To: design team
Subject: kick-off, non-captive linear stepper motor

Our customer makes positioning tables for a large packaging-machine builder, which reopens prices every year. They need a stepper motor that drives a screw straight through its own body. Their carriage stops the screw turning, and their rail takes all side load. We expect 10,000 a year. This is a middle-priced catalogue product: cost matters in every part, but not ahead of thrust.

**Work**
- Lift 55 kg along the screw at up to 6 mm/s.
- Rated thrust 700 N. Peak 850 N at up to 4 mm/s, for three minutes in any ten.
- Top speed 20 mm/s with 10 kg or less.
- Survive 1,100 N along the screw, either way, at standstill.
- Full step 0.015 mm or finer. Lost motion when new 0.1 mm at most.
- The load should stay put if power is cut at rest.

**Fit**
- NEMA 23 face: four bolts on a 47.14 mm square, pilot 38.1 mm by 1.5 mm. The customer uses M5 socket screws, or M4 with 8 mm washers. Their pilot bore runs right through the plate.
- Their carriage clamps the screw's end on the outside of its thread, 11 mm in diameter. The screw is 250 mm long, and travel must be at least 175 mm.
- Body within 65 x 65 mm and 65 mm behind the mounting face, cable excluded. Mass under 1 kg, as the motor often rides on another axis.

**Supply and surroundings**
- The customer's two-phase chopper driver: 48 V, up to 2.0 A RMS a phase. Winding loss 29 W at most.
- Half a metre of cable from one side, with bare leads.
- Indoors, up to 40 °C, IP40, bolted to an aluminium plate of 250 x 250 x 6 mm.

We have presses, CNC lathes and mills, moulding, die casting, coil winding, sheet-metal work, painting and electronics assembly. Outside suppliers cover forgings, extrusions, rubber, heat treatment, plating and standard components.

The designer's answer:

**What the screw asks of the motor**

55 kg is 540 N. The motor must run at 700 N, reach 850 N for short spells, and its load path must stand 1,100 N both ways. Travel is screw length less body length, so a short body matters.

**1. The rotor drives the nut directly.** A smaller motor beside a belt-driven nut is the alternative. A 42 mm motor next to a 32 mm bearing is already 74 mm wide, against 65 allowed. A hollow rotor on the screw's axis needs no second shaft.

**2. The thread is Tr11 x 2.** At a greased friction of 0.14 and a 10 mm pitch diameter, 1 N m gives about 940 N. So 700 N needs 0.75 N m. A 4 mm lead would need about 0.97 N m, and its full step would be 0.02 mm, which is too coarse. With 2 mm and 200 steps a turn, a step is 0.01 mm. The lead angle is 3.6°, so the thread holds at rest while friction stays above about 0.06.

**Torque inside a NEMA 23 frame**

**3. Two-phase hybrid, 35 mm rotor.** Two 50-tooth cores, each 12.5 mm long, stand half a tooth apart with a 3 mm neodymium ring between them. At the pole, the winding depth between liners is 25.6 − 19.7 − 2 × 0.9 = 4.1 mm. A 38 mm rotor would take 1.5 mm of that, so I stay at 35.

**4. Eight poles, with a slot under the cable.** The valley between two coils takes the cable's end. Each pole carries 66 turns of 0.4 mm wire. Four coils in series give 3.6 ohm at the cable's end. I estimate 1.2 N m holding at 2.0 A, and 0.8 N m running at 1.4 A RMS up to 6 mm/s. Both are to be tested.

**5. Running current is 1.4 A RMS.** Two phases make 2 × 1.4² × 3.6 = 14 W. At 2.7 K/W from winding to air that is 38 K, or about 45 K once the copper is hot. At 2.0 A the loss is 29 W cold and more when hot, so the peak current, for three minutes in ten, is 1.7 A RMS: 2 × 1.7² × 3.6 × 1.39 = 29 W at 120 °C. The data sheet gives this as the limit to set on the customer's driver. The wire is class F (155 °C).

**Keeping a 0.1 mm air gap**

**6. The caps centre on the stator's own bore.** Each cap has a 35.17 mm register in the honed 35.20 mm bore, so it can sit only 0.015 mm off centre. The register and the bearing pocket are turned together. Centring on the stamped outline would add the punch's errors to the gap. The cores are ground after bonding.

**Carrying thrust without end float**

**7. Two 6002 bearings.** With a static rating of 2,850 N, I allow a quarter as lasting thrust, 710 N, and twice that for moments. A thin 15 x 24 x 5 bearing has less than half the rating, so the same rule allows it under 360 N.

**8. A threaded ring clamps both bearings.** A wave spring is cheaper, but one of 150 N would give way under a 540 N load and let the rotor shift. The M33 x 0.75 ring sets the same 150 N and then stands solid. Its ±0.6 mm of travel takes up the 0.5 mm by which stack, caps, sleeve and bearings stray.

**9. Four M3 tie screws close the body.** Rearward thrust passes through them. At 800 N each they clamp with 3,200 N, so 1,100 N doesn't open the joint. Their heads are 4.6 mm across and reach 28.3 mm to the side, inside the cap's 28.4.

**10. A PBT-GF30 nut is moulded into a brass sleeve.** Acetal suits the thread but not the rotor's heat. Steel would short the magnet; brass does not. Six plastic keys in the sleeve's cross holes take the torque. About eight full turns bear on roughly 210 mm², so 1,100 N gives 5 MPa.

**11. The screw is rolled stainless 303 rod.** At full reach 211 mm stands ahead of the nut. Taken as pinned at both ends on its 8.5 mm root, it buckles at about 11 kN. With a bare end it could run out of the nut and let a hanging load fall, so an M6 screw in its free end holds a washer of 17 x 3 mm, which can't pass the rear cap's 13.5 mm opening. On the end face this stop costs no travel; it adds 9 mm behind the screw.

**Bringing four cores in**

**12. A ring board joins the coils.** Each coil's ends are wrapped on two of the sixteen pins in the rear insulator. The board drops over the pins and puts every second coil in series, which avoids hand-made splices. A PET film lies between the pins and the rear cap.

**13. The cable is clamped twice.** A rubber grommet, squeezed between cap and stator, grips the 5 mm jacket. A cable tie behind it takes a pull before the solder joints do. No cable moves with the screw.

**How the pieces are made at 10,000 a year**

- Caps: die-cast aluminium A380 with 1° outside and 2° inside draft, then turned, drilled and painted. Zinc would weigh about two and a half times as much.
- Sheets: 0.5 mm M400-50A, stamped and interlocked in the die. A motor takes 66 stator and 50 rotor sheets, which no other process matches.
- Insulators: moulded PA6-GF30 V0 with 0.5° draft. The 0.85 mm liners and 0.8 mm saddles are close to the thinnest wall that our presses fill.
- Sleeve and preload ring: turned from bar, then milled.
- Nut: moulded in the sleeve on a loose threaded core.
- Grommet: moulded EPDM. Film: die-cut PET. Ring board: etched and routed FR4.
- Tie screws: headed, thread-rolled, hardened to 8.8 and zinc plated.
- Bought: bearings, magnet, screw rod with one end tapped, the stop's washer and screw, wire, pins, cable and cable tie.

**Assembly, from the rear cap up**

1. Hone the stator stack. Fit insulators and pins, wind the coils, solder the wraps and varnish.
2. Solder the cable's cores into the board, then the board to the pins. Add grommet and cable tie.
3. Mould the nut into the sleeve. Bond core, magnet and turned-over core on it, grind the cores, and press on the bearings.
4. Lay the rear cap pocket up. Add film, stator, rotor and front cap.
5. Tighten the tie screws crosswise to 0.45 N m, with thread locker.
6. Screw in the preload ring to 0.8 N m with thread locker. Magnetise the closed motor.
7. Grease the screw and thread it in, tapped end first. Fit the stop's washer and screw to its free end at 3 N m, with a weak thread locker that a hex key can break.

In service the stop comes off only while the screw is unthreaded for cleaning and greasing. The rest is a factory repair, as the ring and tie screws are locked and the magnetised rotor would snap against the bore.

**Check against the brief**

| Target | Verdict |
|---|---|
| 55 kg at 6 mm/s | To be tested; needs 0.57 of an estimated 0.8 N m |
| 700 N rated | To be tested; 0.75 of 0.8 N m |
| 850 N peak, 4 mm/s | To be tested; 0.90 of only about 0.9 N m at 1.7 A, so nothing is in reserve. 2.0 A would give 1.0 N m, but too much heat. If it falls short, cores and stack must grow, at the cost of travel |
| 20 mm/s, 10 kg | To be tested; about 250 N expected at 600 rpm |
| 1,100 N standing | Bearings allow 1,425 N; not yet shown for the rear cap's 2.1 mm floor and the sleeve's front shoulder, which meets its bearing on a ring 0.4 mm wide. Both have to be worked out |
| Step 0.015 mm | Met, 0.01 mm |
| Lost motion 0.1 mm | To be tested; 0.08 mm thread play by drawing. Above 0.1 mm, the nut's core must be recut for a closer fit |
| Stays put unpowered | Missed when the load shakes: the thread alone holds it only at rest without shaking, and otherwise it needs current or a host brake. A hanging load needs the brake, closing by itself, as a power cut takes the current away. The brake's force and place have to be worked out with the customer |
| NEMA 23 face | Bolt square and pilot met; a plain 8.5 mm M5 head has 0.1 mm to spare at the ear's root, a knurled one at its upper limit has none, so the root's 0.3 mm radius must shrink |
| Screw 11 x 250 mm | Met, drawn 11 mm over the thread and 250 mm long |
| Half a metre of cable, bare leads | Met, 500 mm with its leads |
| Travel 175 mm | Met, 194 mm with the nut full at both ends, if the host's plate and clamp together take no more than 19 mm of the screw |
| 65 x 65 x 65 mm | Met, 56.8 x 58.0 x 56 mm with the grommet |
| Under 1 kg | Met; the parts add up to about 846 g before the cable, so weigh the first ones |
| 29 W loss | To be tested; 28.9 W at 120 °C by calculation with the driver limited to 1.7 A, which the customer has to confirm; at 2.0 A it would be about 40 W. If more is measured, the limit must come down, and peak thrust with it |
| 40 °C surroundings | To be tested |
| IP40 | To be tested; the preload ring's 12 mm bore leaves 0.5 mm round the screw, or 0.8 mm on one side when a worn thread lets the screw lean on the sleeve's 11.6 mm bore. A bore of 13.5 mm, as in the rear cap, would leave 1.25 mm and let a 1 mm wire in |
| Price | Not costed |

**Trade-offs and open risks**

- Thrust depends on grease. At a dry friction of 0.20, the torque for 700 N gives only about 540 N, so a greasing interval has to be set.
- The bearings have almost no margin at 700 N of lasting thrust. Three minutes at 850 N exceed their 710 N, so their maker has to approve that, or larger ones must go in. A freshly greased screw driven into a stop can exceed even 1,425 N, so the host must limit travel.
- The stop works forward only; rearward the carriage's clamp must keep the screw in the nut. With the stop off, a hanging load could fall, so it must be propped first.
- Only 0.02 mm of lost motion is left for moulding error and the spring of the bearings, and wear comes on top. Nut life needs a test.
- With tolerances at one end, the preload ring can stand up to 0.3 mm beyond the pilot. The customer's through bore leaves room.

The model that follows has no brake. I won't release it until the customer has agreed to fit one, to limit travel and the driver's current, and to prop a hanging load before the stop comes off.

design.py (build123d, millimetres) builds the pieces and their assembly, and ends with product, the parts list, where each made piece names the folder of its shop programs. Its other words: bodies: what moves as one, the first standing still; joins: how the copies of a body hold; joints: a tree, each at 0 in the pose drawn; holds_by: the pair that keeps a setting, or hand, or load; flexible: thin and springy; couples: gears, screws, belts and cables; cables: drawn only; order: each copy with the way it comes from, and how far; show: about six seconds of the product at work; stands: false if it is held, hung or bolted down; mounted: what a wall, door or bench holds; comes_out: pulls right out; part_of: the larger machine; in_place: wound, tied or threaded where it sits; carries: the load of its use; yearly: how many are made in a year; spec: the ratings, loads, sizes and flows of such a product; lead: screwed in along its way; drives: what moves each axis; tools: tool points with their payload. Part 1 of 2:

FILE: design.py
"""Non-captive linear stepper actuator: NEMA 23, 56 long, with a screw Tr11 x 2 x 250 through its hollow rotor."""

import math

from build123d import *


# Frame
FRAME = 56.4  # NEMA 23
FLAT = 38  # what the four bolt notches leave of each side
NOTCH_R = 5
LOBE_R = 2.5
REAR_L = 12.5
STACK_L = 33
FRONT_L = 10.5
BODY_L = REAR_L + STACK_L + FRONT_L
MIDDLE = REAR_L + STACK_L / 2
CAP_PROUD = 0.2  # each cap stands so far beyond the stack at its parting line
AXIS_Z = FRAME / 2 + CAP_PROUD
TIE_X, TIE_Y = 52, 32  # rectangle of the tie screws
TIE_HOLE = 3.2

# Both caps
OUTER_DRAFT = 1
INNER_DRAFT = 2
ROOM = 26.7  # half the octagon round the coil ends
ROOM_R = 3
FLOOR_R = 1
BOSS_D = 36  # bearing boss, at its top
REGISTER_D = 35.17  # centres the cap in the stator's bore
REGISTER_H = 1.2
REGISTER_RELIEF = 0.3  # keeps the boss's shoulder off the stator's teeth
POCKET_D = 32.01  # H7, the bearing's outer ring is pushed into it
RELIEF_D = 28  # within it the rear cap and the preload ring stand clear of the bearing
OPENING_D = 13.5  # in the rear cap, round the sleeve's nose
LEAD_IN = 0.3

# Rear cap
REAR_FLOOR = 2.1
REAR_EDGE_R = 0.4
TIE_BORE_D, TIE_BORE_L = 3.4, 1.5
REAR_SEAT = 3  # the rear bearing lies against it

# Front cap
EAR_T = 4.6
EAR_R = 3
EAR_NOTCH_R = 4.6  # round the bolt: the seat is flat under the head of an M5 socket screw, ISO 4762
EAR_ROOT_R = 0.3
BOLT_SQUARE = 47.14  # NEMA 23
BOLT_HOLE, BOLT_MOUTH = 5.2, 5.7
BOLT_SINK = 6
PILOT_D, PILOT_H = 38.1, 1.5  # NEMA 23 pilot
FRONT_FLOOR = 3
HEAD_ROOM_D, HEAD_ROOM_L = 5, 2.6  # open recess for a tie screw's head

# Preload ring: screwed into the pilot, it clamps both bearings against the rear cap, whatever the length of the stack
RING_D, RING_PITCH = 33, 0.75  # M33 x 0.75
RING_L = 4.3
RING_CHAMFER = 0.4
RING_RELIEF_L = 0.7
RING_HUB_D, RING_HUB_H = 27.5, 0.5
RING_BORE = 12  # keeps a wire of 1 mm out, even when the screw leans on the sleeve
RING_TRAVEL = 0.6  # either way; stack, caps, sleeve and bearings stray by 0.5 in all
UNDERCUT_D, UNDERCUT_L = 33.2, 1.2  # the cap's thread runs out in it
SPANNER_PITCH, SPANNER_W, SPANNER_DEPTH = 18, 2.5, 2  # two notches for a face spanner with pins of 2

# Stator sheets; u runs out along a pole, v across it
SHEET = 0.5
STATOR_SHEETS = round(STACK_L / SHEET)
POLES = 8  # a slot lies under the cable
HALF_PITCH = 180 / POLES
BORE_D = 35.2  # honed
POLE_W = 5
SHOE_U = 19.7  # back of the pole shoe
SHOE_SLOPE = 20
YOKE_U = 25.6  # root of the pole
SLOT_FLOOR = 25.2  # leaves a yoke of 3, which carries the flux of both phases at 2 A
SLOT_MOUTH = 2.3
SLOT_R = 0.3
POLE_TEETH, POLE_TOOTH_PITCH = 6, 6.9
POLE_GAP_W, POLE_GAP_DEPTH = 1.4, 0.8
LOCK_D, LOCK_H = 1.5, 0.25  # half-sheared pegs interlock the sheets
LOCK_PRESS = 0.02  # a peg is so much larger than the pit that takes it
STATOR_LOCKS = (31, 50.5)  # their rectangle

# Rotor
AIR_GAP = 0.1  # between the honed bore and the cores, which are ground from the journals
ROTOR_D = BORE_D - 2 * AIR_GAP
ROTOR_TEETH = 50  # 200 full steps a turn
TOOTH_SKEW = 360 / ROTOR_TEETH / 4  # from the flat: a core that is turned over stands half a tooth off
ROTOR_GAP_W, ROTOR_GAP_DEPTH = 1.4, 1
CORE_L = 12.5
CORE_SHEETS = round(CORE_L / SHEET)
ROTOR_LOCK_R, ROTOR_LOCKS = 12.5, 4
GLUE_GAP = 0.1  # on the diameter
MAGNET_OD, MAGNET_ID, MAGNET_T = 33, 17.2, 3
ROTOR_HALF = CORE_L + MAGNET_T / 2

# Bearings 6002-2Z: C0 is 2850 N, so each bears 710 N of lasting thrust, and twice that for moments
BEARING_BORE, BEARING_OD, BEARING_W = 15, 32, 9
INNER_RING_OD, OUTER_RING_ID = 20.4, 26.6
BALLS, BALL_D, BALL_CIRCLE, BALL_PLAY = 9, 4.8, 23.5, 0.02
SHIELD_ID, SHIELD_T = 20.8, 0.3
CORE_CLEAR = 1  # between the front core and its bearing
REAR_SHOULDER = REAR_SEAT + BEARING_W - MIDDLE
FRONT_SHOULDER = ROTOR_HALF + CORE_CLEAR
RING_Y = MIDDLE + FRONT_SHOULDER + BEARING_W
POCKET_END = BODY_L - RING_Y + RING_TRAVEL  # from the mounting face

# Rotor sleeve and nut, from the middle of the stack
SEAT_D = 17
CORE_BORE = SEAT_D + GLUE_GAP
SEAT_FLAT = 8  # from the axis
JOURNAL_D = 15.01  # m5, fine-turned
COLLAR_D = 19
SLEEVE_BORE = 11.6
NOSE_D, NOSE_L = 13.2, 2.2  # the brass ring in the rear opening
SLEEVE_REAR = 0.5 - MIDDLE
SLEEVE_FRONT = FRONT_SHOULDER + BEARING_W + LEAD_IN
NUT_D, NUT_L = 14, 20
KEY_D, KEY_PITCH, KEY_HOLES = 4, 6, 3  # cross holes, which the nut's plastic fills

# Thread Tr11 x 2, right hand, ISO 2904 form
SCREW_D, SCREW_L, LEAD = 11, 250, 2
FLANK = 15
PITCH_D = SCREW_D - LEAD / 2
ROOT_D = 8.5
NUT_MINOR, NUT_MAJOR = 9, 11.5
BACKLASH = 0.08  # taken off the screw
RUN_OUT = 0.2  # a groove reaches so far past the crests
BLUNT_W = 1.6  # clears the nut's last, incomplete turn
CREST_BREAK = 0.15  # for the round crests of a rolled thread
SCREW_CHAMFER = 1.6
SCREW_OUT = 17  # beyond the rear face

# Stop on the screw's free end: a thick washer, which can't pass the rear cap's opening, under a socket screw M6 x 12
STOP_D, STOP_BORE, STOP_T = 17, 6.4, 3
STOP_SCREW_D, STOP_SCREW_PITCH, STOP_SCREW_L = 6, 1, 12
STOP_HEAD_D, STOP_HEAD_H = 10, 6
STOP_KEY, STOP_KEY_DEPTH = 5, 3
STOP_TAP_L = 12  # the tapped hole in the lead screw

# Tie screws M3 x 50, class 8.8, with a head small enough to stay inside the frame
TIE_D, TIE_PITCH, TIE_L = 3, 0.5, 50
TIE_SHANK, TIE_THREAD_L = 2.68, 14
TIE_HEAD_D, TIE_HEAD_H, TIE_HEAD_R = 4.6, 2.2, 0.6
CROSS_SPAN, CROSS_W, CROSS_BEVEL, CROSS_DEPTH = 2.8, 0.7, 0.2, 1.4

# Insulators and coils; heights count from the end of the stack
LINER_PLAY = 0.05  # from the slot's wall
LINER_T = 0.85
LINER_IN = LINER_PLAY + LINER_T
LINER_L = 16.2
LINER_MOUTH = 2.8
MOULD_DRAFT = 0.5
SADDLE_T, SADDLE_R = 0.8, 0.7
WALL_H = 5.5
WALL_OUT = 0.3  # the outer wall sits so far on the yoke, and the inner flange on the shoes
VALLEY_W, VALLEY_H = 8, 1.5  # the inner flanges fall away with the coil ends
CABLE_GAP = 11
WIRE_D = 0.43  # 0.4 copper with its enamel
TURNS = 66  # four coils in series give 3.6 ohm at the cable's end
COIL_BUILD = 4
COIL_LANE = 2.4  # stays free between two coils, for the winding needle
COIL_PLAY = 0.02

# Terminal pins, two behind each pole: the winder wraps the coil's ends on them, and they carry the board
PIN_D, PIN_L, PIN_TIP = 0.8, 7, 0.25
PIN_HOLE, PIN_FOOT = 0.76, 0.8  # the hole, and the floor under it
PIN_U, PIN_PITCH = 26.1, 2.8
PIN_BOSS_D, PIN_BOSS_H = 2.6, 3.6
PIN_WINDOW = 6  # the outer wall is open so wide above a boss
WRAPS, WRAP_H = 3, 3.8  # turns round a pin, and where they begin

# Ring board and film
BOARD_HALF, BOARD_ID, BOARD_T = 26, 38.6, 1  # half its octagon
BOARD_GAP = 12  # open under the cable
BOARD_R = 1
BOARD_HOLE = 1.1  # for pins and cores
CORE_PAD_R, CORE_PAD_SPREAD = 21.8, 4.5  # in pairs over the valleys between two coils, which take the clipped ends
CORE_PADS = {"A+": 135 - CORE_PAD_SPREAD, "B+": 135 + CORE_PAD_SPREAD, "A-": 45 - CORE_PAD_SPREAD, "B-": 45 + CORE_PAD_SPREAD}  # degrees on the board
FILM_HALF, FILM_ID, FILM_T = 25.2, 39.5, 0.25

# Cable, grommet and cable tie
CABLE_D, CABLE_Y = 5, 8
CORE_D = 1.3  # 22 AWG
JACKET_END = 22.4  # from the axis
FLANGE_W, FLANGE_T, FLANGE_Y = 12.4, 1.3, 7  # the grommet's outer flange, and the centre of its round end
FLANGE_EDGE_R = 0.4
NECK_W, NECK_L = 8, 1.8
NECK_SQUEEZE = 0.25  # slot and stator press the neck in by so much all round, and it grips the jacket
LIP_W, LIP_T = 10, 0.8
LIP_CUT = 1.5  # beyond it the lip makes room for the tie's head, which the cap's wall stops
GROMMET_R = AXIS_Z - CAP_PROUD / 2  # from the axis to the underside of the flange
STRAP_W, STRAP_T = 1.8, 0.8
STRAP_HEAD = (3.4, 3.2, 2.6)
STRAP_R = GROMMET_R - NECK_L - LIP_T - STRAP_W / 2  # the strap lies against the lip

UP = (Align.CENTER, Align.CENTER, Align.MIN)
POLE_ANGLES = [90 + HALF_PITCH + 2 * HALF_PITCH * k for k in range(POLES)]


def tan(degrees):
    return math.tan(math.radians(degrees))


def polar(radius, degrees):
    return radius * math.cos(math.radians(degrees)), radius * math.sin(math.radians(degrees))


def turned(point, degrees):
    return tuple(Vector(point).rotate(Axis.Z, degrees))[:2]


COIL_PINS = [(PIN_U, side * PIN_PITCH / 2) for side in (-1, 1)]
PIN_PLACES = [turned(pin, pole) for pole in POLE_ANGLES for pin in COIL_PINS]
STATOR_LOCK_PLACES = [(x * STATOR_LOCKS[0] / 2, y * STATOR_LOCKS[1] / 2) for x in (-1, 1) for y in (-1, 1)]
ROTOR_LOCK_PLACES = [polar(ROTOR_LOCK_R, 360 / ROTOR_LOCKS * (k + 0.5)) for k in range(ROTOR_LOCKS)]


def notched_square(side, flat, notch_r, lobe_r):
    with BuildSketch() as outline:
        Rectangle(side, flat)
        Rectangle(flat, side)
        fillet(outline.vertices().sort_by_distance((0, 0, 0))[:4], notch_r)
        fillet(outline.vertices().sort_by_distance((0, 0, 0))[-8:], lobe_r)
    return outline.sketch


def frame_outline(grow=0.0):
    """The square frame with its four bolt notches."""
    return notched_square(FRAME + 2 * grow, FLAT + 2 * grow, NOTCH_R - grow, LOBE_R + grow)


def flange_outline():
    with BuildSketch() as outline:
        RectangleRounded(FRAME + 2 * CAP_PROUD, FRAME + 2 * CAP_PROUD, EAR_R)
    return outline.sketch


def cap_body(outline, low, high, wide_end):
    """A cap's outside from z = low to high: it has the outline at z = wide_end, and falls away from there by its draft."""
    with BuildPart() as body:
        extrude(Plane.XY.offset(low) * outline, amount=high - low, dir=(0, 0, 1))
        draft(body.faces().filter_by(Plane.XY, reverse=True), Plane.XY.offset(wide_end), OUTER_DRAFT if wide_end < (low + high) / 2 else -OUTER_DRAFT)
    return body.part


def octagon(half, radius):
    with BuildSketch() as outline:
        RegularPolygon(half, POLES, major_radius=False, rotation=HALF_PITCH)
        fillet(outline.vertices(), radius)
    return outline.sketch


def coil_room(rim, floor, stock=0.0):
    """The cored ring between a cap's wall and its bearing boss."""
    top = rim + stock
    boss = BOSS_D / 2 + (rim - floor) * tan(INNER_DRAFT)
    with BuildPart() as room:
        extrude(Plane.XY.offset(top) * octagon(ROOM + stock * tan(INNER_DRAFT), ROOM_R), amount=floor - top, taper=INNER_DRAFT)
        with Locations((0, 0, floor)):
            Cone(boss, BOSS_D / 2 - stock * tan(INNER_DRAFT), top - floor, align=UP, mode=Mode.SUBTRACT)
        fillet(room.faces().sort_by(Axis.Z)[0].edges(), FLOOR_R)
    return room.part


def turned_section(points):
    with BuildSketch(Plane.XZ) as section:
        Polygon(*points, align=None)
    return section.sketch


def register_cuts(rim, steps):
    """The sections that the lathe takes from a cap's boss: round the register, and the pocket with its steps (radius, height) down to its far end."""
    top, register, pocket = rim + REGISTER_H, REGISTER_D / 2, POCKET_D / 2
    outside = [(register, rim - REGISTER_RELIEF), (BOSS_D / 2 + 1, rim - REGISTER_RELIEF), (BOSS_D / 2 + 1, top), (register - LEAD_IN, top), (register, top - LEAD_IN)]
    inside = [(0, top), (pocket + LEAD_IN, top), (pocket, top - LEAD_IN), *steps, (0, steps[-1][1])]
    return turned_section(outside), turned_section(inside)


def d_outline(width, centre, flat):
    """A round end about y = centre that runs straight on to y = flat."""
    with BuildSketch() as outline:
        with Locations((0, centre)):
            Circle(width / 2)
        with Locations((0, (centre + flat) / 2)):
            Rectangle(width, flat - centre)
        split(bisect_by=Plane.XZ.offset(-flat), keep=Keep.TOP)
    return outline.sketch


def rear_outside(stock=0.0):
    with BuildPart() as outside:
        add(cap_body(frame_outline(CAP_PROUD), 0, REAR_L + stock, REAR_L))
        fillet(outside.faces().sort_by(Axis.Z)[0].edges(), REAR_EDGE_R)
    return outside.part


def rear_shell(stock=0.0):
    """The rear cap as cast, without its bearing pocket: rear face on z = 0, cable slot toward +y."""
    with BuildPart() as shell:
        add(rear_outside(stock))
        add(coil_room(REAR_L, REAR_FLOOR, stock), mode=Mode.SUBTRACT)
        add(cable_slot(), mode=Mode.SUBTRACT)
    return shell.part


def cable_slot():
    """The U that takes the grommet's neck, open toward the stator."""
    over = REAR_L + 1
    with BuildPart() as slot:
        with BuildSketch(Plane.XZ.offset(-AXIS_Z - 1)):
            with BuildLine():
                bottom = CenterArc((0, CABLE_Y), NECK_W / 2, 180 + INNER_DRAFT, 180 - 2 * INNER_DRAFT)
                half = (bottom @ 1).X + (over - (bottom @ 1).Y) * tan(INNER_DRAFT)
                Polyline(bottom @ 1, (half, over), (-half, over), bottom @ 0)
            make_face()
        extrude(amount=AXIS_Z + 2 - ROOM)
    return slot.part


REAR_STEPS = [(POCKET_D / 2, REAR_SEAT), (RELIEF_D / 2, REAR_SEAT), (RELIEF_D / 2, REAR_FLOOR), (OPENING_D / 2, REAR_FLOOR), (OPENING_D / 2, 0)]


def make_rear_cap():
    with BuildPart() as cap:
        add(rear_shell())
        with Locations((0, 0, REAR_L)):
            Cylinder(BOSS_D / 2, REGISTER_H, align=UP)
        for section in register_cuts(REAR_L, REAR_STEPS):
            revolve(section, Axis.Z, mode=Mode.SUBTRACT)
        with GridLocations(TIE_X, TIE_Y, 2, 2):
            Cylinder(TIE_D / 2, REAR_L, align=UP, mode=Mode.SUBTRACT)  # M3
            Cylinder(TIE_BORE_D / 2, TIE_BORE_L, align=UP, mode=Mode.SUBTRACT)
    return cap.part


def front_shell(stock=0.0):
    """The front cap as cast, without pilot, bearing pocket and holes: mounting face on z = 0."""
    face, levels = Plane.XY.offset(-stock), (-stock, FRONT_L + stock)
    with BuildPart() as shell:
        add(cap_body(notched_square(FRAME + 2 * CAP_PROUD, FLAT, EAR_NOTCH_R, LOBE_R), *levels, 0))
        with Locations(face):
            Box(2 * FRAME, 2 * FRAME, EAR_T + stock, align=UP)
        fillet(shell.faces().filter_by(Plane.XY).sort_by(Axis.Z)[1].inner_wires()[0].edges(), EAR_ROOT_R)
        add(cap_body(flange_outline(), *levels, 0), mode=Mode.INTERSECT)
        add(coil_room(FRONT_L, FRONT_FLOOR, stock), mode=Mode.SUBTRACT)
    return shell.part


FRONT_STEPS = [(POCKET_D / 2, POCKET_END), (UNDERCUT_D / 2, POCKET_END), (UNDERCUT_D / 2, POCKET_END - UNDERCUT_L),
               (RING_D / 2, POCKET_END - UNDERCUT_L), (RING_D / 2, LEAD_IN - PILOT_H), (RING_D / 2 + LEAD_IN, -PILOT_H)]


def bolt_hole():
    """Straight through an ear, with both mouths broken."""
    hole, sink, mouth = BOLT_HOLE / 2, BOLT_SINK / 2, BOLT_MOUTH / 2
    with BuildPart() as cut:
        revolve(turned_section([(0, 0), (sink, 0), (hole, sink - hole), (hole, EAR_T + hole - mouth), (mouth, EAR_T), (0, EAR_T)]), Axis.Z)
    return cut.part


def make_front_cap():
    with BuildPart() as cap:
        add(front_shell())
        with Locations((0, 0, FRONT_L)):
            Cylinder(BOSS_D / 2, REGISTER_H, align=UP)
        with Locations((0, 0, -PILOT_H)):
            Cylinder(PILOT_D / 2, PILOT_H, align=UP)
        chamfer(cap.faces().sort_by(Axis.Z)[0].edges(), LEAD_IN)
        for section in register_cuts(FRONT_L, FRONT_STEPS):
            revolve(section, Axis.Z, mode=Mode.SUBTRACT)
        with GridLocations(BOLT_SQUARE, BOLT_SQUARE, 2, 2):
            add(bolt_hole(), mode=Mode.SUBTRACT)
        with GridLocations(TIE_X, TIE_Y, 2, 2):
            Cylinder(TIE_HOLE / 2, FRONT_L, align=UP, mode=Mode.SUBTRACT)
        with BuildSketch():
            with GridLocations(TIE_X + HEAD_ROOM_D, TIE_Y, 2, 2):
                SlotCenterToCenter(HEAD_ROOM_D, HEAD_ROOM_D)
        extrude(amount=HEAD_ROOM_L, mode=Mode.SUBTRACT)
    return cap.part


def make_preload_ring():
    """Its rim, on z = 0, bears on the front bearing's outer ring."""
    bore, rim, c, step = RING_BORE / 2, RING_D / 2, RING_CHAMFER, RING_L - RING_HUB_H
    section = [(RELIEF_D / 2, 0), (rim - c, 0), (rim, c), (rim, step), (RING_HUB_D / 2, step), (RING_HUB_D / 2, RING_L),
               (bore + LEAD_IN, RING_L), (bore, RING_L - LEAD_IN), (bore, RING_RELIEF_L), (RELIEF_D / 2 - RING_RELIEF_L, RING_RELIEF_L)]
    with BuildPart() as preload:
        revolve(turned_section(section), Axis.Z)
        with BuildSketch(Plane.XY.offset(RING_L)):
            SlotCenterToCenter(SPANNER_PITCH, SPANNER_W)
        extrude(amount=-SPANNER_DEPTH, mode=Mode.SUBTRACT)
    return preload.part


def slot_half(inset=0.0):
    """Half a winding slot in (u, v), inset from the iron: shoe on the slot's middle line, shoe at the pole, root of the pole, corner of the yoke."""
    side, shoe, yoke = POLE_W / 2 + inset, SHOE_U + inset, YOKE_U - inset
    knee = POLE_W / 2 + inset * tan(SHOE_SLOPE / 2)
    tip = (shoe + knee * tan(SHOE_SLOPE)) / (1 + tan(SHOE_SLOPE) * tan(HALF_PITCH))
    across = (SLOT_FLOOR - inset - polar(yoke, HALF_PITCH)[0]) / math.sin(math.radians(HALF_PITCH))
    return [(tip, tip * tan(HALF_PITCH)), (shoe - (side - knee) * tan(SHOE_SLOPE), side), (yoke, side), (yoke, across)]


def slot_corners(inset=0.0):
    """A whole slot, along +x."""
    half = [turned(point, -HALF_PITCH) for point in slot_half(inset)]
    return half + [(x, -y) for x, y in half[:0:-1]]


def slot_outline(inset=0.0):
    """The four corners at the poles are rounded where they lie against the iron."""
    with BuildSketch() as outline:
        Polygon(*slot_corners(inset), align=None)
        if inset < SLOT_R:
            corners = outline.vertices().sort_by(Axis.Y)
            fillet([*corners[:1], *corners[-1:], *corners.filter_by(lambda corner: corner.X < SHOE_U + 1 and abs(corner.Y) > 1)], SLOT_R)
    return outline.sketch


def pole_gap_angles():
    return [pole + POLE_TOOTH_PITCH * (k - (POLE_TEETH - 2) / 2) for pole in POLE_ANGLES for k in range(POLE_TEETH - 1)]


def rotor_gap_angles():
    return [90 + TOOTH_SKEW + 360 / ROTOR_TEETH * k for k in range(ROTOR_TEETH)]


def stator_outline():
    with BuildSketch() as sheet:
        add(frame_outline())
        Circle(BORE_D / 2, mode=Mode.SUBTRACT)
        with PolarLocations(0, POLES):
            add(slot_outline(), mode=Mode.SUBTRACT)
        with PolarLocations(SHOE_U, POLES):
            Rectangle(2 * SLOT_MOUTH, SLOT_MOUTH, mode=Mode.SUBTRACT)
        with Locations([Location(polar(BORE_D / 2, angle), angle) for angle in pole_gap_angles()]):
            SlotOverall(2 * POLE_GAP_DEPTH, POLE_GAP_W, mode=Mode.SUBTRACT)
        with GridLocations(TIE_X, TIE_Y, 2, 2):
            Circle(TIE_HOLE / 2, mode=Mode.SUBTRACT)
    return sheet.sketch


def rotor_outline():
    with BuildSketch() as sheet:
        Circle(ROTOR_D / 2)
        with Locations([Location(polar(ROTOR_D / 2, angle), angle) for angle in rotor_gap_angles()]):
            SlotOverall(2 * ROTOR_GAP_DEPTH, ROTOR_GAP_W, mode=Mode.SUBTRACT)
        add(core_bore(), mode=Mode.SUBTRACT)
    return sheet.sketch


def core_bore():
    with BuildSketch() as bore:
        Circle(CORE_BORE / 2)
        with Locations((0, SEAT_FLAT + GLUE_GAP / 2)):
            Rectangle(CORE_BORE, CORE_BORE, align=(Align.CENTER, Align.MIN), mode=Mode.SUBTRACT)
    return bore.sketch


def lamination(outline, locks, end):
    """A sheet with a pit below and a peg above at each lock; the sheet that ends a stack has holes there."""
    with BuildPart() as sheet:
        extrude(outline, amount=SHEET, dir=(0, 0, 1))
        with Locations(locks):
            Cylinder(LOCK_D / 2, SHEET if end else LOCK_H, align=UP, mode=Mode.SUBTRACT)
        if not end:
            with Locations([(x, y, SHEET) for x, y in locks]):
                Cylinder((LOCK_D + LOCK_PRESS) / 2, LOCK_H, align=UP)
    return sheet.part


def make_stator_lamination():
    return lamination(stator_outline(), STATOR_LOCK_PLACES, end=False)


def make_stator_end_lamination():
    return lamination(stator_outline(), STATOR_LOCK_PLACES, end=True)


def make_rotor_lamination():
    return lamination(rotor_outline(), ROTOR_LOCK_PLACES, end=False)


def make_rotor_end_lamination():
    return lamination(rotor_outline(), ROTOR_LOCK_PLACES, end=True)


def yoke_ring(inset):
    """The outline along the floors of all slots."""
    u, v = slot_half(inset)[3]
    with BuildSketch() as outline:
        Polygon(*[turned((u, side * v), pole) for pole in POLE_ANGLES for side in (-1, 1)], align=None)
    return outline.sketch


def shoe_ring(inset):
    """The outline along the backs of all pole shoes."""
    knee = POLE_W / 2 + inset * tan(SHOE_SLOPE / 2)
    corners = [(SHOE_U + inset, -knee), (SHOE_U + inset, knee), slot_half(inset)[0]]
    with BuildSketch() as outline:
        Polygon(*[turned(corner, pole) for pole in POLE_ANGLES for corner in corners], align=None)
    return outline.sketch


def drafted(outline, inset, height, slope):
    """A prism from z = 0 whose outline is inset further, by slope times the mould's draft, at its far end."""
    far = inset + slope * abs(height) * tan(MOULD_DRAFT)
    with BuildPart() as prism:
        loft([outline(inset), Plane.XY.offset(height) * outline(far)], ruled=True)
    return prism.part


def liner_room():
    """It narrows toward the liner's end as the outside does, so that the wall is even."""
    return drafted(slot_outline, LINER_IN, -LINER_L, 1)


def slot_liner():
    with BuildPart() as liner:
        add(drafted(slot_outline, LINER_PLAY, -LINER_L, 1))
        add(liner_room(), mode=Mode.SUBTRACT)
    return liner.part


def needle_way():
    """Opens a liner and the inner flange at the slot's mouth, for the winding needle."""
    side = [(LINER_MOUTH / 2 + LINER_L * tan(MOULD_DRAFT), -LINER_L), (LINER_MOUTH / 2, 0), (LINER_MOUTH / 2, VALLEY_H), (VALLEY_W / 2, WALL_H)]
    with BuildPart() as way:
        with BuildSketch(Plane.YZ.offset(BORE_D / 2)):
            Polygon(*side, *[(-y, z) for y, z in side[::-1]], align=None)
        extrude(amount=(SLOT_FLOOR - BORE_D / 2) / 2)
    return way.part


def saddle():
    """Covers the end of a pole, from the middle of the inner flange to the middle of the outer wall."""
    with BuildPart() as cover:
        with BuildSketch(Plane.YZ.offset(SHOE_U + LINER_IN / 4)) as section:
            Rectangle(POLE_W + 2 * LINER_IN, SADDLE_T, align=(Align.CENTER, Align.MIN))
            fillet(section.vertices().group_by(Axis.Y)[-1], SADDLE_R)
        extrude(amount=YOKE_U - SHOE_U - LINER_IN)
    return cover.part


def make_front_insulator():
    """Eight slot liners below z = 0, the end of the stack; above it a saddle for each coil, between an outer wall and an inner flange."""
    with BuildPart() as insulator:
        add(drafted(yoke_ring, -WALL_OUT, WALL_H, 1))
        add(drafted(yoke_ring, LINER_IN, WALL_H, -1), mode=Mode.SUBTRACT)
        add(drafted(shoe_ring, LINER_IN, WALL_H, -1))
        add(drafted(shoe_ring, -WALL_OUT, WALL_H, 1), mode=Mode.SUBTRACT)
        with PolarLocations(0, POLES, HALF_PITCH):
            add(saddle())
        with PolarLocations(0, POLES):
            add(slot_liner())
            add(needle_way(), mode=Mode.SUBTRACT)
    return insulator.part


def pin_boss():
    with BuildPart() as boss:
        with BuildSketch():
            SlotCenterToCenter(PIN_PITCH, PIN_BOSS_D, rotation=90)
        extrude(amount=PIN_BOSS_H, taper=MOULD_DRAFT)
    return boss.part


def make_rear_insulator():
    """The front insulator with a gap for the cable toward +y, and a boss for two terminal pins behind each pole."""
    with BuildPart() as insulator:
        add(make_front_insulator())
        with BuildSketch(Plane.XZ.offset(-AXIS_Z)):
            with Locations((0, SADDLE_T)):
                Trapezoid(CABLE_GAP, WALL_H, 90 + INNER_DRAFT, align=(Align.CENTER, Align.MIN))
        extrude(amount=AXIS_Z - JACKET_END, mode=Mode.SUBTRACT)
        with PolarLocations(PIN_U, POLES, HALF_PITCH):
            add(pin_boss())
            with Locations((0, 0, PIN_BOSS_H)):
                Box(PIN_WINDOW, PIN_WINDOW, WALL_H, align=UP, mode=Mode.SUBTRACT)
        with Locations([(x, y, PIN_FOOT) for x, y in PIN_PLACES]):
            Cylinder(PIN_HOLE / 2, PIN_BOSS_H, align=UP, mode=Mode.SUBTRACT)
    return insulator.part


def make_terminal_pin():
    with BuildPart() as pin:
        Cylinder(PIN_D / 2, PIN_L, align=UP)
        chamfer(pin.edges().filter_by(GeomType.CIRCLE), PIN_TIP)
    return pin.part


def coil_row(half_w, half_l, build, width):
    """The turns that lie on one another, one wire wide, round a pole along +x."""
    with BuildPart() as row:
        with BuildSketch(Plane.YZ):
            RectangleRounded(2 * (half_w + build), 2 * (half_l + build), SADDLE_T + build)
        extrude(amount=width)
        chamfer([edge for face in row.faces().filter_by(Axis.X) for edge in face.edges()], WIRE_D / 4)
        with BuildSketch(Plane.YZ):
            RectangleRounded(2 * half_w, 2 * half_l, SADDLE_T)
        extrude(amount=width, mode=Mode.SUBTRACT)
    return row.part


def coil_end():
    """A wire's end: it comes out of the winding from -x, and is wrapped round a pin that stands on the origin."""
    bore = PIN_D + 2 * COIL_PLAY
    with BuildPart() as end:
        add(ring(bore + 2 * WIRE_D, bore, WRAPS * WIRE_D, WIRE_D / 4))
        with BuildSketch(Plane.YZ.offset(-(bore + WIRE_D) / 2)):
            with Locations((0, WIRE_D)):
                Circle(WIRE_D / 2)
        extrude(amount=(SHOE_U - PIN_U) / 2)
    return end.part


def make_coil():
    """The winding round a pole along +x, about the middle of the stack; its two ends go to their pins on the +z side."""
    inset = LINER_IN + LINER_L * tan(MOULD_DRAFT) + COIL_PLAY
    inner, outer = SHOE_U + inset, YOKE_U - inset
    half_w, half_l = POLE_W / 2 + inset, STACK_L / 2 + SADDLE_T + COIL_PLAY
    at_yoke = slot_half(inset)[3][1] - half_w
    rows = round((outer - inner) / WIRE_D)
    width = (outer - inner) / rows
    with BuildPart() as coil:
        for k in range(rows):  # the rows next to the yoke are lower, as the slot's floor slopes, and those at the shoe leave the lane free
            u = outer - (k + 1) * width
            at_lane = u * tan(HALF_PITCH) - COIL_LANE / 2 / math.cos(math.radians(HALF_PITCH)) - half_w
            with Locations((u, 0, 0)):
                add(coil_row(half_w, half_l, min(COIL_BUILD, at_lane, at_yoke + k * width / tan(HALF_PITCH)), width))
        with Locations([(u, v, STACK_L / 2 + WRAP_H) for u, v in COIL_PINS]):
            add(coil_end())
    return coil.part


def board_outline():
    with BuildSketch() as outline:
        add(octagon(BOARD_HALF, ROOM_R))
        Circle(BOARD_ID / 2, mode=Mode.SUBTRACT)
        Rectangle(BOARD_GAP, FRAME, align=(Align.CENTER, Align.MIN), mode=Mode.SUBTRACT)
        fillet(outline.vertices().filter_by(lambda corner: abs(abs(corner.X) - BOARD_GAP / 2) < 0.01), BOARD_R)
    return outline.sketch


def make_ring_board():
    with BuildPart() as board:
        with BuildSketch():
            add(board_outline())
            with Locations(PIN_PLACES + [polar(CORE_PAD_R, angle) for angle in CORE_PADS.values()]):
                Circle(BOARD_HOLE / 2, mode=Mode.SUBTRACT)
        extrude(amount=BOARD_T)
    return board.part


def make_film():
    with BuildPart() as film:
        with BuildSketch():
            add(octagon(FILM_HALF, ROOM_R))
            Circle(FILM_ID / 2, mode=Mode.SUBTRACT)
        extrude(amount=FILM_T)
    return film.part


def sleeve_profile():
    """Radius and z along the outside, from the front end to the rear."""
    journal, seat, collar, c, nose = JOURNAL_D / 2, SEAT_D / 2, COLLAR_D / 2, LEAD_IN, SLEEVE_REAR + NOSE_L
    return [(journal - c, SLEEVE_FRONT), (journal, SLEEVE_FRONT - c), (journal, FRONT_SHOULDER), (seat - c, FRONT_SHOULDER), (seat, FRONT_SHOULDER - c),
            (seat, -ROTOR_HALF), (collar, -ROTOR_HALF), (collar, REAR_SHOULDER),
            (journal, REAR_SHOULDER), (journal, nose + c), (journal - c, nose), (NOSE_D / 2, nose), (NOSE_D / 2, SLEEVE_REAR)]


def make_rotor_sleeve():
    bore = SLEEVE_BORE / 2
    inside = [(bore, SLEEVE_REAR), (bore, -NUT_L / 2), (NUT_D / 2, -NUT_L / 2), (NUT_D / 2, NUT_L / 2), (bore, NUT_L / 2), (bore, SLEEVE_FRONT - LEAD_IN), (bore + LEAD_IN, SLEEVE_FRONT)]
    with BuildPart() as sleeve:
        revolve(turned_section(sleeve_profile() + inside), Axis.Z)
        with Locations((0, SEAT_FLAT, -ROTOR_HALF)):
            Box(SEAT_D, SEAT_D, ROTOR_HALF + SLEEVE_FRONT, align=(Align.CENTER, Align.MIN, Align.MIN), mode=Mode.SUBTRACT)
        with Locations(Plane.XZ), GridLocations(0, KEY_PITCH, 1, KEY_HOLES):
            Cylinder(KEY_D / 2, COLLAR_D, mode=Mode.SUBTRACT)
    return sleeve.part


def groove_half(d, width, outward):
    """Half the width, at a diameter, of a groove that is so wide on the pitch diameter and opens outward (1) or inward (-1)."""
    return width / 2 + outward * (d - PITCH_D) / 2 * tan(FLANK)


def thread_groove(section):
    """One turn of a groove that starts at +x, z = 0."""
    with BuildPart() as groove:
        with BuildLine() as path:
            Helix(LEAD, LEAD, PITCH_D / 2)
        sweep(section, path.line, is_frenet=True)
    return groove.part


def mirrored(side):
    return side + [(r, -z) for r, z in side[::-1]]


def nut_groove():
    return thread_groove(turned_section(mirrored([(d / 2, groove_half(d, LEAD / 2, -1)) for d in (NUT_MAJOR, NUT_MINOR - 2 * RUN_OUT)])))


def screw_groove():
    root, flank = [(d / 2, groove_half(d, LEAD / 2 + BACKLASH, 1)) for d in (ROOT_D, SCREW_D - 2 * CREST_BREAK)]
    return thread_groove(turned_section(mirrored([root, flank, (flank[0] + RUN_OUT, flank[1] + RUN_OUT)])))


def nut_blank():
    """The nut without its thread: it fills the sleeve's recess and cross holes, and has a lead-in at the front, where its core unscrews."""
    end, lead_in = NUT_L / 2, (SLEEVE_BORE - NUT_MINOR) / 2
    with BuildPart() as blank:
        with Locations(Plane.XZ), GridLocations(0, KEY_PITCH, 1, KEY_HOLES):
            Cylinder(KEY_D / 2, COLLAR_D)
        Cylinder(SEAT_D / 2, NUT_L, mode=Mode.INTERSECT)
        with Locations((0, SEAT_FLAT, 0)):
            Box(SEAT_D, SEAT_D, NUT_L, align=(Align.CENTER, Align.MIN, Align.CENTER), mode=Mode.SUBTRACT)
        Cylinder(NUT_D / 2, NUT_L)
        core = [(0, -end), (NUT_MINOR / 2, -end), (NUT_MINOR / 2, end - lead_in), (SLEEVE_BORE / 2, end), (0, end)]
        revolve(turned_section(core), Axis.Z, mode=Mode.SUBTRACT)
    return blank.part


NUT_THREAD_START = -NUT_L / 2 - 2 * LEAD + (LEAD / 2 - SCREW_OUT - MIDDLE) % LEAD


def blunt_start():
    """The turn that would thin out to a feather at the nut's rear end."""
    start = groove_half(NUT_MAJOR, LEAD / 2, 1) - NUT_L / 2 - LEAD
    turn = thread_groove(turned_section(mirrored([(d / 2, BLUNT_W / 2) for d in ((NUT_MAJOR + SLEEVE_BORE) / 2, NUT_MINOR - RUN_OUT)])))
    return Location((0, 0, start), 360 * ((start - NUT_THREAD_START) / LEAD - 0.5)) * turn


def make_nut():
    """Its thread is moulded, and keeps its skin."""
    groove = nut_groove()
    with BuildPart() as nut:
        add(nut_blank())
        with Locations([(0, 0, NUT_THREAD_START + LEAD * k) for k in range(NUT_L // LEAD + 3)]):
            add(groove, mode=Mode.SUBTRACT)
        add(blunt_start(), mode=Mode.SUBTRACT)
    return nut.part


def make_lead_screw():
    """A length of rolled rod with its ends chamfered; the rear end, on z = 0, is tapped for the stop."""
    groove = screw_groove()
    with BuildPart() as screw:
        Cylinder(SCREW_D / 2, SCREW_L, align=UP)
        chamfer(screw.edges().filter_by(GeomType.CIRCLE), SCREW_CHAMFER)
        Cylinder(STOP_SCREW_D / 2, STOP_TAP_L, align=UP, mode=Mode.SUBTRACT)  # M6
        with Locations([(0, 0, LEAD * k) for k in range(-1, SCREW_L // LEAD + 1)]):
            add(groove, mode=Mode.SUBTRACT)
    return screw.part


def cross_recess():
    arm = [(CROSS_SPAN / 2, -CROSS_W / 2), (CROSS_SPAN / 2, CROSS_W / 2), (CROSS_W / 2 + CROSS_BEVEL, CROSS_W / 2), (CROSS_W / 2, CROSS_W / 2 + CROSS_BEVEL)]
    return [turned(corner, 90 * k) for k in range(4) for corner in arm]


def make_tie_screw():
    with BuildPart() as screw:
        Cylinder(TIE_HEAD_D / 2, TIE_HEAD_H, align=UP)
        fillet(screw.edges().sort_by(Axis.Z)[-1], TIE_HEAD_R)
        with Locations((0, 0, -TIE_L)):
            Cylinder(TIE_SHANK / 2, TIE_L, align=UP)
            Cylinder(TIE_D / 2, TIE_THREAD_L, align=UP)  # M3, rolled
        chamfer(screw.edges().sort_by(Axis.Z)[0], LEAD_IN)
        with BuildSketch(Plane.XY.offset(TIE_HEAD_H)):
            Polygon(*cross_recess(), align=None)
        extrude(amount=-CROSS_DEPTH, mode=Mode.SUBTRACT)
    return screw.part


def make_grommet():
    """As moulded. The cable runs along z; the outer flange lies on z = 0, and the flat side toward +y meets the stator."""
    flat = REAR_L - CABLE_Y
    with BuildPart() as grommet:
        extrude(d_outline(FLANGE_W, FLANGE_Y - CABLE_Y, flat), amount=FLANGE_T, dir=(0, 0, 1))
        fillet(grommet.faces().sort_by(Axis.Z)[-1].edges(), FLANGE_EDGE_R)
        extrude(d_outline(NECK_W + 2 * NECK_SQUEEZE, 0, flat + NECK_SQUEEZE), amount=NECK_L, dir=(0, 0, -1))
        extrude(Plane.XY.offset(-NECK_L) * d_outline(LIP_W, 0, flat), amount=LIP_T, dir=(0, 0, -1))
        with Locations((LIP_CUT, 0, -NECK_L)):
            Box(LIP_W, LIP_W, LIP_T, align=(Align.MIN, Align.MAX, Align.MAX), mode=Mode.SUBTRACT)
        Hole(CABLE_D / 2)
        fillet(grommet.faces().sort_by(Axis.Z)[-1].inner_wires()[0].edges(), FLANGE_EDGE_R)
    return grommet.part


def ring(outer, inner, height, edge=0.0):
    with BuildPart() as part:
        Cylinder(outer / 2, height, align=UP)
        Cylinder(inner / 2, height, align=UP, mode=Mode.SUBTRACT)
        if edge:
            chamfer(part.edges().filter_by(GeomType.CIRCLE), edge)
    return part.part


def make_magnet():
    return ring(MAGNET_OD, MAGNET_ID, MAGNET_T, LEAD_IN)


def make_stop_washer():
    return ring(STOP_D, STOP_BORE, STOP_T)


def make_stop_screw():
    """The underside of its head lies on z = 0."""
    with BuildPart() as screw:
        Cylinder(STOP_HEAD_D / 2, STOP_HEAD_H, align=UP)
        with Locations((0, 0, -STOP_SCREW_L)):
            Cylinder(STOP_SCREW_D / 2, STOP_SCREW_L, align=UP)  # M6
        with BuildSketch(Plane.XY.offset(STOP_HEAD_H)):
            RegularPolygon(STOP_KEY / 2, 6, major_radius=False)
        extrude(amount=-STOP_KEY_DEPTH, mode=Mode.SUBTRACT)
    return screw.part


def make_bearing_inner():
    with BuildPart() as inner:
        add(ring(INNER_RING_OD, BEARING_BORE, BEARING_W))
        chamfer(inner.edges().filter_by(GeomType.CIRCLE).group_by(SortBy.RADIUS)[0], LEAD_IN)
        with Locations((0, 0, BEARING_W / 2)):
            Torus(BALL_CIRCLE / 2, BALL_D / 2 + BALL_PLAY, mode=Mode.SUBTRACT)
    return inner.part


def make_bearing_outer():
    """The outer ring with its two shields, its cage and its balls."""
    with BuildPart() as outer:
        add(ring(BEARING_OD, OUTER_RING_ID, BEARING_W))
        chamfer(outer.edges().filter_by(GeomType.CIRCLE).group_by(SortBy.RADIUS)[-1], LEAD_IN)
        with Locations((0, 0, SHIELD_T), (0, 0, BEARING_W - 2 * SHIELD_T)):
            add(ring(OUTER_RING_ID, SHIELD_ID, SHIELD_T))
        with Locations((0, 0, BEARING_W / 2 - SHIELD_T)):
            add(ring(BALL_CIRCLE + 1, BALL_CIRCLE - 1, 2 * SHIELD_T))
        with Locations((0, 0, BEARING_W / 2)), PolarLocations(BALL_CIRCLE / 2, BALLS):
            Sphere(BALL_D / 2)
    return outer.part


def make_cable_tie():
    """Drawn tight round the jacket, which runs along z; its tail is cut off."""
    length, width, height = STRAP_HEAD
    with BuildPart() as tie:
        with Locations((CABLE_D / 2 + height / 2, -length / 2, 0)):
            Box(height, length, width)
        fillet(tie.edges().filter_by(Axis.X), STRAP_T / 2)
        Cylinder(CABLE_D / 2 + STRAP_T, STRAP_W)
        Cylinder(CABLE_D / 2, STRAP_W, mode=Mode.SUBTRACT)
    return tie.part


def forward(y, x=0.0, z=0.0):
    """A piece's z runs toward the mounting face, its y upward."""
    return Location(Plane((x, y, AXIS_Z + z), x_dir=(-1, 0, 0), z_dir=(0, 1, 0)))


def backward(y, x=0.0, z=0.0):
    """A piece's z runs toward the rear face, its y upward."""
    return Location(Plane((x, y, AXIS_Z + z), x_dir=(1, 0, 0), z_dir=(0, -1, 0)))

if __name__ == "__main__":
    stator_sheet, rotor_sheet, rotor_end = make_stator_lamination(), make_rotor_lamination(), make_rotor_end_lamination()
    coil, terminal_pin, tie_screw = make_coil(), make_terminal_pin(), make_tie_screw()
    inner_ring, outer_ring = make_bearing_inner(), make_bearing_outer()
    bearing_places = [forward(REAR_SEAT), backward(RING_Y)]
    assembly = Compound(children=[
        backward(BODY_L) * make_front_cap(),  # Front cap-1
        forward(0) * make_rear_cap(),  # Rear cap-1
        *[forward(REAR_L + SHEET * k) * stator_sheet for k in range(STATOR_SHEETS - 1)],  # Stator lamination
        forward(REAR_L + STACK_L - SHEET) * make_stator_end_lamination(),  # Stator end lamination-1
        backward(REAR_L) * make_rear_insulator(),  # Rear insulator-1
        forward(REAR_L + STACK_L) * make_front_insulator(),  # Front insulator-1
        *[backward(MIDDLE) * Rot(0, 0, pole) * coil for pole in POLE_ANGLES],  # Coil
        *[backward(REAR_L - PIN_FOOT, *place) * terminal_pin for place in PIN_PLACES],  # Terminal pin
        backward(REAR_L - WALL_H) * make_ring_board(),  # Ring board-1
        forward(REAR_FLOOR) * make_film(),  # Film-1
        Pos(0, CABLE_Y, AXIS_Z + GROMMET_R) * make_grommet(),  # Grommet-1
        Pos(0, CABLE_Y, AXIS_Z + STRAP_R) * make_cable_tie(),  # Cable tie-1
        *[forward(BODY_L - HEAD_ROOM_L, x * TIE_X / 2, z * TIE_Y / 2) * tie_screw for x in (-1, 1) for z in (-1, 1)],  # Tie screw
        forward(RING_Y) * make_preload_ring(),  # Preload ring-1
        *[place * outer_ring for place in bearing_places],  # Bearing outer
        *[place * inner_ring for place in bearing_places],  # Bearing inner
        forward(MIDDLE) * make_rotor_sleeve(),  # Rotor sleeve-1
        forward(MIDDLE) * make_nut(),  # Nut-1
        *[forward(MIDDLE - ROTOR_HALF + SHEET * k) * rotor_sheet for k in range(CORE_SHEETS - 1)],  # Rotor lamination
        forward(MIDDLE - MAGNET_T / 2 - SHEET) * rotor_end,  # Rotor end lamination-1
        forward(MIDDLE - MAGNET_T / 2) * make_magnet(),  # Magnet-1
        backward(MIDDLE + MAGNET_T / 2 + SHEET) * rotor_end,  # Rotor end lamination-2
        *[backward(MIDDLE + ROTOR_HALF - SHEET * k) * rotor_sheet for k in range(CORE_SHEETS - 1)],  # Rotor lamination
        forward(-SCREW_OUT) * make_lead_screw(),  # Lead screw-1
        backward(-SCREW_OUT) * make_stop_washer(),  # Stop washer-1
        backward(-SCREW_OUT - STOP_T) * make_stop_screw(),  # Stop screw-1
    ])


def copies(name, last, first=1):
    return [f"{name}-{k}" for k in range(first, last + 1)]


def one_by_one(names, way, travel):
    return [{"put": [name], "from": way, "travel": travel} for name in names]


def stacked(sheets, way):
    return [{"put": sheets[:1]}, *one_by_one(sheets[1:], way, 5)]


def on_frame(x, y, z, *way):
    """A point of a cable, with z counted from the axis, and its direction there."""
    return ["frame", [x, y, AXIS_Z + z], list(way)]


FRONT, REAR, ABOVE = [0, 1, 0], [0, -1, 0], [0, 0, 1]
STATOR = copies("Stator lamination", STATOR_SHEETS - 1) + ["Stator end lamination-1"]
REAR_CORE = copies("Rotor lamination", CORE_SHEETS - 1) + ["Rotor end lamination-1"]
FRONT_CORE = ["Rotor end lamination-2"] + copies("Rotor lamination", 2 * CORE_SHEETS - 2, CORE_SHEETS)[::-1]
COILS = copies("Coil", POLES)
PINS = copies("Terminal pin", len(PIN_PLACES))
TIE_SCREWS = copies("Tie screw", 4)
STROKE = SCREW_L - BODY_L  # from one end of the screw flush with its face of the motor to the other
# Greased, at a friction of 0.14 or less, the thread has 30% efficiency and turns 1 N m into 940 N.
STALL_THRUST = 1100  # N: the holding torque of 1.2 N m at the driver's full 2.0 A, which the pieces must bear
PEAK_THRUST = 850  # N: 0.9 N m, all that the hot motor is expected to give at 1.7 A RMS up to 4 mm/s
RATED_THRUST = 700  # N: 0.75 N m, of the 0.8 that it gives at 1.4 A RMS up to 6 mm/s; iron near saturation gives little more for more current
PAYLOAD = 55  # kg along the screw, lifted at up to 6 mm/s: 540 N, with nearly a third of the motor's thrust in reserve; the host's rail carries all side load
TOP_SPEED = 20  # mm/s, at 600 rpm, for light loads: as in any stepper the thrust falls with speed, on 48 V to 450 N at 12 mm/s and 250 N at 20; 24 V halves these speeds
CABLE_END = (100, 200, CABLE_D / 2 - AXIS_Z)  # the cable lies beside the screw, 500 long with its leads
CORE_COLOURS = {"A+": "black", "B+": "red", "A-": "green", "B-": "blue"}


def core_inside(pad):
    """A core, from the end of the jacket over the board into its hole."""
    x, z = polar(CORE_PAD_R, CORE_PADS[pad])
    side, near = math.copysign(1, x), pad in ("A+", "B-")
    board = REAR_L - WALL_H - BOARD_T
    return [on_frame(side * 0.7, CABLE_Y + (-0.9 if near else 0.9), JACKET_END, side * 0.4, -0.8, -1),
            on_frame(side * 5, 3.5 if near else 5.2, 19.9, side, -0.4, -0.2),
            on_frame(side * 10, 3.2 if near else 3.9, 19.1 if near else 17.1, side, 0.1 if near else -0.1, -0.3 if near else -0.5),
            on_frame(x, board, z, side * 0.4, 1, -0.3)]


def core_outside(pad):
    """Its bare lead at the far end, which goes to the host's driver."""
    x, y, z = CABLE_END
    spread = list(CORE_COLOURS).index(pad) - 1.5
    return [on_frame(x + math.copysign(0.7, spread), y, z + (0.7 if abs(spread) < 1 else -0.7), 0, 1, 0),
            on_frame(x + 5 * spread, y + 45, CORE_D / 2 - AXIS_Z, 0.15 * spread, 1, 0)]


product = {
    "name": "Non-captive linear stepper actuator NEMA 23, Tr11 x 2 x 250",
    "yearly": 10000,
    "pieces": {
        "Front cap": {"folder": "front_cap", "material": "aluminium A380", "finish": "#1b1d27 paint",
                      "threads": [{"male": False, "d": RING_D, "pitch": RING_PITCH, "from": [0, 0, -PILOT_H], "to": [0, 0, POCKET_END - UNDERCUT_L]}]},
        "Preload ring": {"folder": "preload_ring", "material": "aluminium 6061-T6", "finish": "aluminium",
                         "threads": [{"male": True, "d": RING_D, "pitch": RING_PITCH, "from": [0, 0, RING_L - RING_HUB_H], "to": [0, 0, 0]}]},
        "Rear cap": {"folder": "rear_cap", "material": "aluminium A380", "finish": "#1b1d27 paint",
                     "threads": [{"male": False, "d": TIE_D, "pitch": TIE_PITCH, "from": [x * TIE_X / 2, y * TIE_Y / 2, TIE_BORE_L], "to": [x * TIE_X / 2, y * TIE_Y / 2, REAR_L]} for x in (-1, 1) for y in (-1, 1)]},
        # Honing, grinding and painting are done on the finished stacks, not sheet by sheet
        "Stator lamination": {"folder": "stator_lamination", "material": "electrical steel M400-50A", "finish": "#23252e paint"},
        "Stator end lamination": {"folder": "stator_end_lamination", "material": "electrical steel M400-50A", "finish": "#23252e paint"},
        "Rotor lamination": {"folder": "rotor_lamination", "material": "electrical steel M400-50A", "finish": "steel"},
        "Rotor end lamination": {"folder": "rotor_end_lamination", "material": "electrical steel M400-50A", "finish": "steel"},
        "Front insulator": {"folder": "front_insulator", "material": "PA6-GF30 V0", "finish": "white plastic"},
        "Rear insulator": {"folder": "rear_insulator", "material": "PA6-GF30 V0", "finish": "white plastic"},
        "Ring board": {"folder": "ring_board", "material": "FR4", "finish": "green plastic"},
        "Film": {"folder": "film", "material": "PET", "finish": "white plastic"},  # self-adhesive
        "Grommet": {"folder": "grommet", "material": "rubber EPDM", "finish": "black rubber"},
        "Rotor sleeve": {"folder": "rotor_sleeve", "material": "brass C360", "finish": "brass"},
        "Nut": {"folder": "nut", "material": "PBT-GF30", "finish": "white plastic"},
        "Tie screw": {"folder": "tie_screw", "material": "bolt steel 23MnB4", "finish": "zinc steel",
                      "threads": [{"male": True, "d": TIE_D, "pitch": TIE_PITCH, "from": [0, 0, TIE_THREAD_L - TIE_L], "to": [0, 0, -TIE_L]}]},
        "Lead screw": {"bought": "rolled trapezoidal rod Tr11 x 2, right hand, cut to 250, chamfered, and tapped M6 x 12 deep in one end, stainless 303", "material": "stainless steel 303", "finish": "stainless steel", "grams": 148,
                       "threads": [{"male": False, "d": STOP_SCREW_D, "pitch": STOP_SCREW_PITCH, "from": [0, 0, 0], "to": [0, 0, STOP_TAP_L]}]},
        "Stop washer": {"bought": "thick washer 6.4 x 17 x 3, zinc plated", "material": "steel S235", "finish": "zinc steel", "grams": 5},
        "Stop screw": {"bought": "socket head screw M6 x 12, class 8.8, zinc plated", "material": "bolt steel 23MnB4", "finish": "zinc steel", "grams": 5,
                       "threads": [{"male": True, "d": STOP_SCREW_D, "pitch": STOP_SCREW_PITCH, "from": [0, 0, -STOP_T], "to": [0, 0, -STOP_SCREW_L]}]},
        "Coil": {"bought": f"enamelled copper winding wire 0.4 mm, solderable, class F 155 C, coil of {TURNS} turns wound in place, 0.88 ohm, 1.7 A RMS at most", "material": "copper", "finish": "copper", "grams": 7},
        "Terminal pin": {"bought": "bobbin terminal pin 0.8 x 7, pointed, with a knurled foot, tinned brass", "material": "brass C260", "finish": "tin", "grams": 0.03},
        "Magnet": {"bought": "ring magnet 33 x 17.2 x 3, magnetised along, neodymium N42SH, 150 C", "material": "neodymium magnet", "finish": "nickel", "grams": 14},
        "Bearing inner": {"bought": "ball bearing 6002-2Z C3, 15 x 32 x 9", "material": "bearing steel 100Cr6", "finish": "steel", "grams": 9},
        "Bearing outer": {"bought": "ball bearing 6002-2Z C3, 15 x 32 x 9", "material": "bearing steel 100Cr6", "finish": "steel", "grams": 22},
        "Cable tie": {"bought": "miniature cable tie 1.8 x 71, heat-stabilised nylon, 36 N", "material": "pa66", "finish": "natural white nylon", "grams": 0.1, "flexible": True},
    },
    "bodies": {
        "frame": ["Front cap-1"],
        "rotor": ["Rotor sleeve-1", "Nut-1", "Magnet-1", *copies("Bearing inner", 2), *REAR_CORE, *FRONT_CORE],
        "screw": ["Lead screw-1", "Stop washer-1", "Stop screw-1"],
    },
    "joins": [
        *[[a, b, "press"] for stack in (STATOR, REAR_CORE, FRONT_CORE) for a, b in zip(stack, stack[1:])],
        *[[sheet, "Rotor sleeve-1", "glue"] for sheet in REAR_CORE + FRONT_CORE],  # heat-cured epoxy, good for 150 C
        *[["Magnet-1", sheet, "glue"] for sheet in copies("Rotor end lamination", 2)],
        *[[ring, "Rotor sleeve-1", "press"] for ring in copies("Bearing inner", 2)],
        ["Nut-1", "Rotor sleeve-1", "overmould"],
        *[[coil, insulator, "tie"] for coil in COILS for insulator in ("Front insulator-1", "Rear insulator-1")],
        *[[pin, "Rear insulator-1", "press"] for pin in PINS],
        *[[COILS[k // 2], pin, "solder"] for k, pin in enumerate(PINS)],
        *[[pin, "Ring board-1", "solder"] for pin in PINS],
        ["Film-1", "Rear cap-1", "glue"],
        *[[screw, "Rear cap-1", "glue"] for screw in TIE_SCREWS],  # thread locker of medium strength
        ["Preload ring-1", "Front cap-1", "glue"],  # likewise
        ["Stop screw-1", "Lead screw-1", "glue"],  # thread locker of low strength, as the stop comes off for greasing
    ],
    "joints": [
        {"name": "rotor", "type": "hinge", "on": "frame", "moves": "rotor", "at": [0, MIDDLE, AXIS_Z], "axis": FRONT},
        # Non-captive: the host's carriage keeps the screw from turning. At the forward end of the range the stop meets the rear cap; rearward only the carriage's clamp keeps the screw in the nut. The controller keeps to the range.
        {"name": "feed", "type": "slide", "on": "frame", "moves": "screw", "at": [0, MIDDLE, AXIS_Z], "axis": FRONT, "range": [SCREW_OUT - STROKE, SCREW_OUT], "comes_out": True,
         "holds_by": ["Lead screw-1", "Nut-1"]},  # at a lead angle of 3.6 degrees the thread locks itself at rest; a load that shakes needs current or the host's brake, and a hanging one needs the brake, as a power cut takes the current away
    ],
    "couples": [{"follows": "rotor", "drive": "feed", "ratio": -360 / LEAD, "between": ["Nut-1", "Lead screw-1"]}],
    "drives": [{"joint": "feed", "by": [STATOR[STATOR_SHEETS // 4], REAR_CORE[CORE_SHEETS // 2]], "rated": RATED_THRUST, "peak": PEAK_THRUST, "speed": TOP_SPEED}],
    "tools": [{"on": "Lead screw-1", "at": [0, SCREW_L - SCREW_OUT, AXIS_Z], "payload_kg": PAYLOAD}],
    # Supply: the host's two-phase chopper driver on 48 V DC (24 V at the least). It limits the current, and its emergency stop cuts that supply.
    # Running: 1.4 A RMS a phase, a sine of 2.0 A peak. Its 14 W warm the varnished winding by 45 K on an aluminium plate of 250 x 250 x 6 (1 K/W to the iron, 1.7 K/W from there).
    # Peak: 1.7 A RMS a phase, for three minutes in ten, which is the limit to set on the driver: 29 W with the winding at 120 C.
    # Phase A: black core (A+), board, coils 1, 3, 5, 7 in series with alternating polarity, board, green core (A-).
    # Phase B: red core (B+), board, coils 2, 4, 6, 8 likewise, board, blue core (B-).
    # The cores are 22 AWG and the tracks 1.5 mm wide, good for the 2.4 A peak of microstepping at 1.7 A RMS. There is no brake, encoder, sensor or fan.
    "cables": [
        {"d": CABLE_D, "finish": "black plastic", "through": [
            on_frame(0, CABLE_Y, JACKET_END, 0, 0, 1), on_frame(0, CABLE_Y, 30, 0, 0, 1), on_frame(1, CABLE_Y, 39, 0.11, 0, 1), on_frame(2.8, CABLE_Y, 65, 0.05, 0, 1),
            on_frame(50, CABLE_Y, 128, 1, 0, 0), on_frame(98, 14, 66, 0.05, 0.2, -1), on_frame(CABLE_END[0], 80, CABLE_END[2], 0, 1, 0), on_frame(*CABLE_END, 0, 1, 0)]},
        *[{"d": CORE_D, "finish": f"{colour} plastic", "through": way(pad)} for pad, colour in CORE_COLOURS.items() for way in (core_inside, core_outside)],
    ],
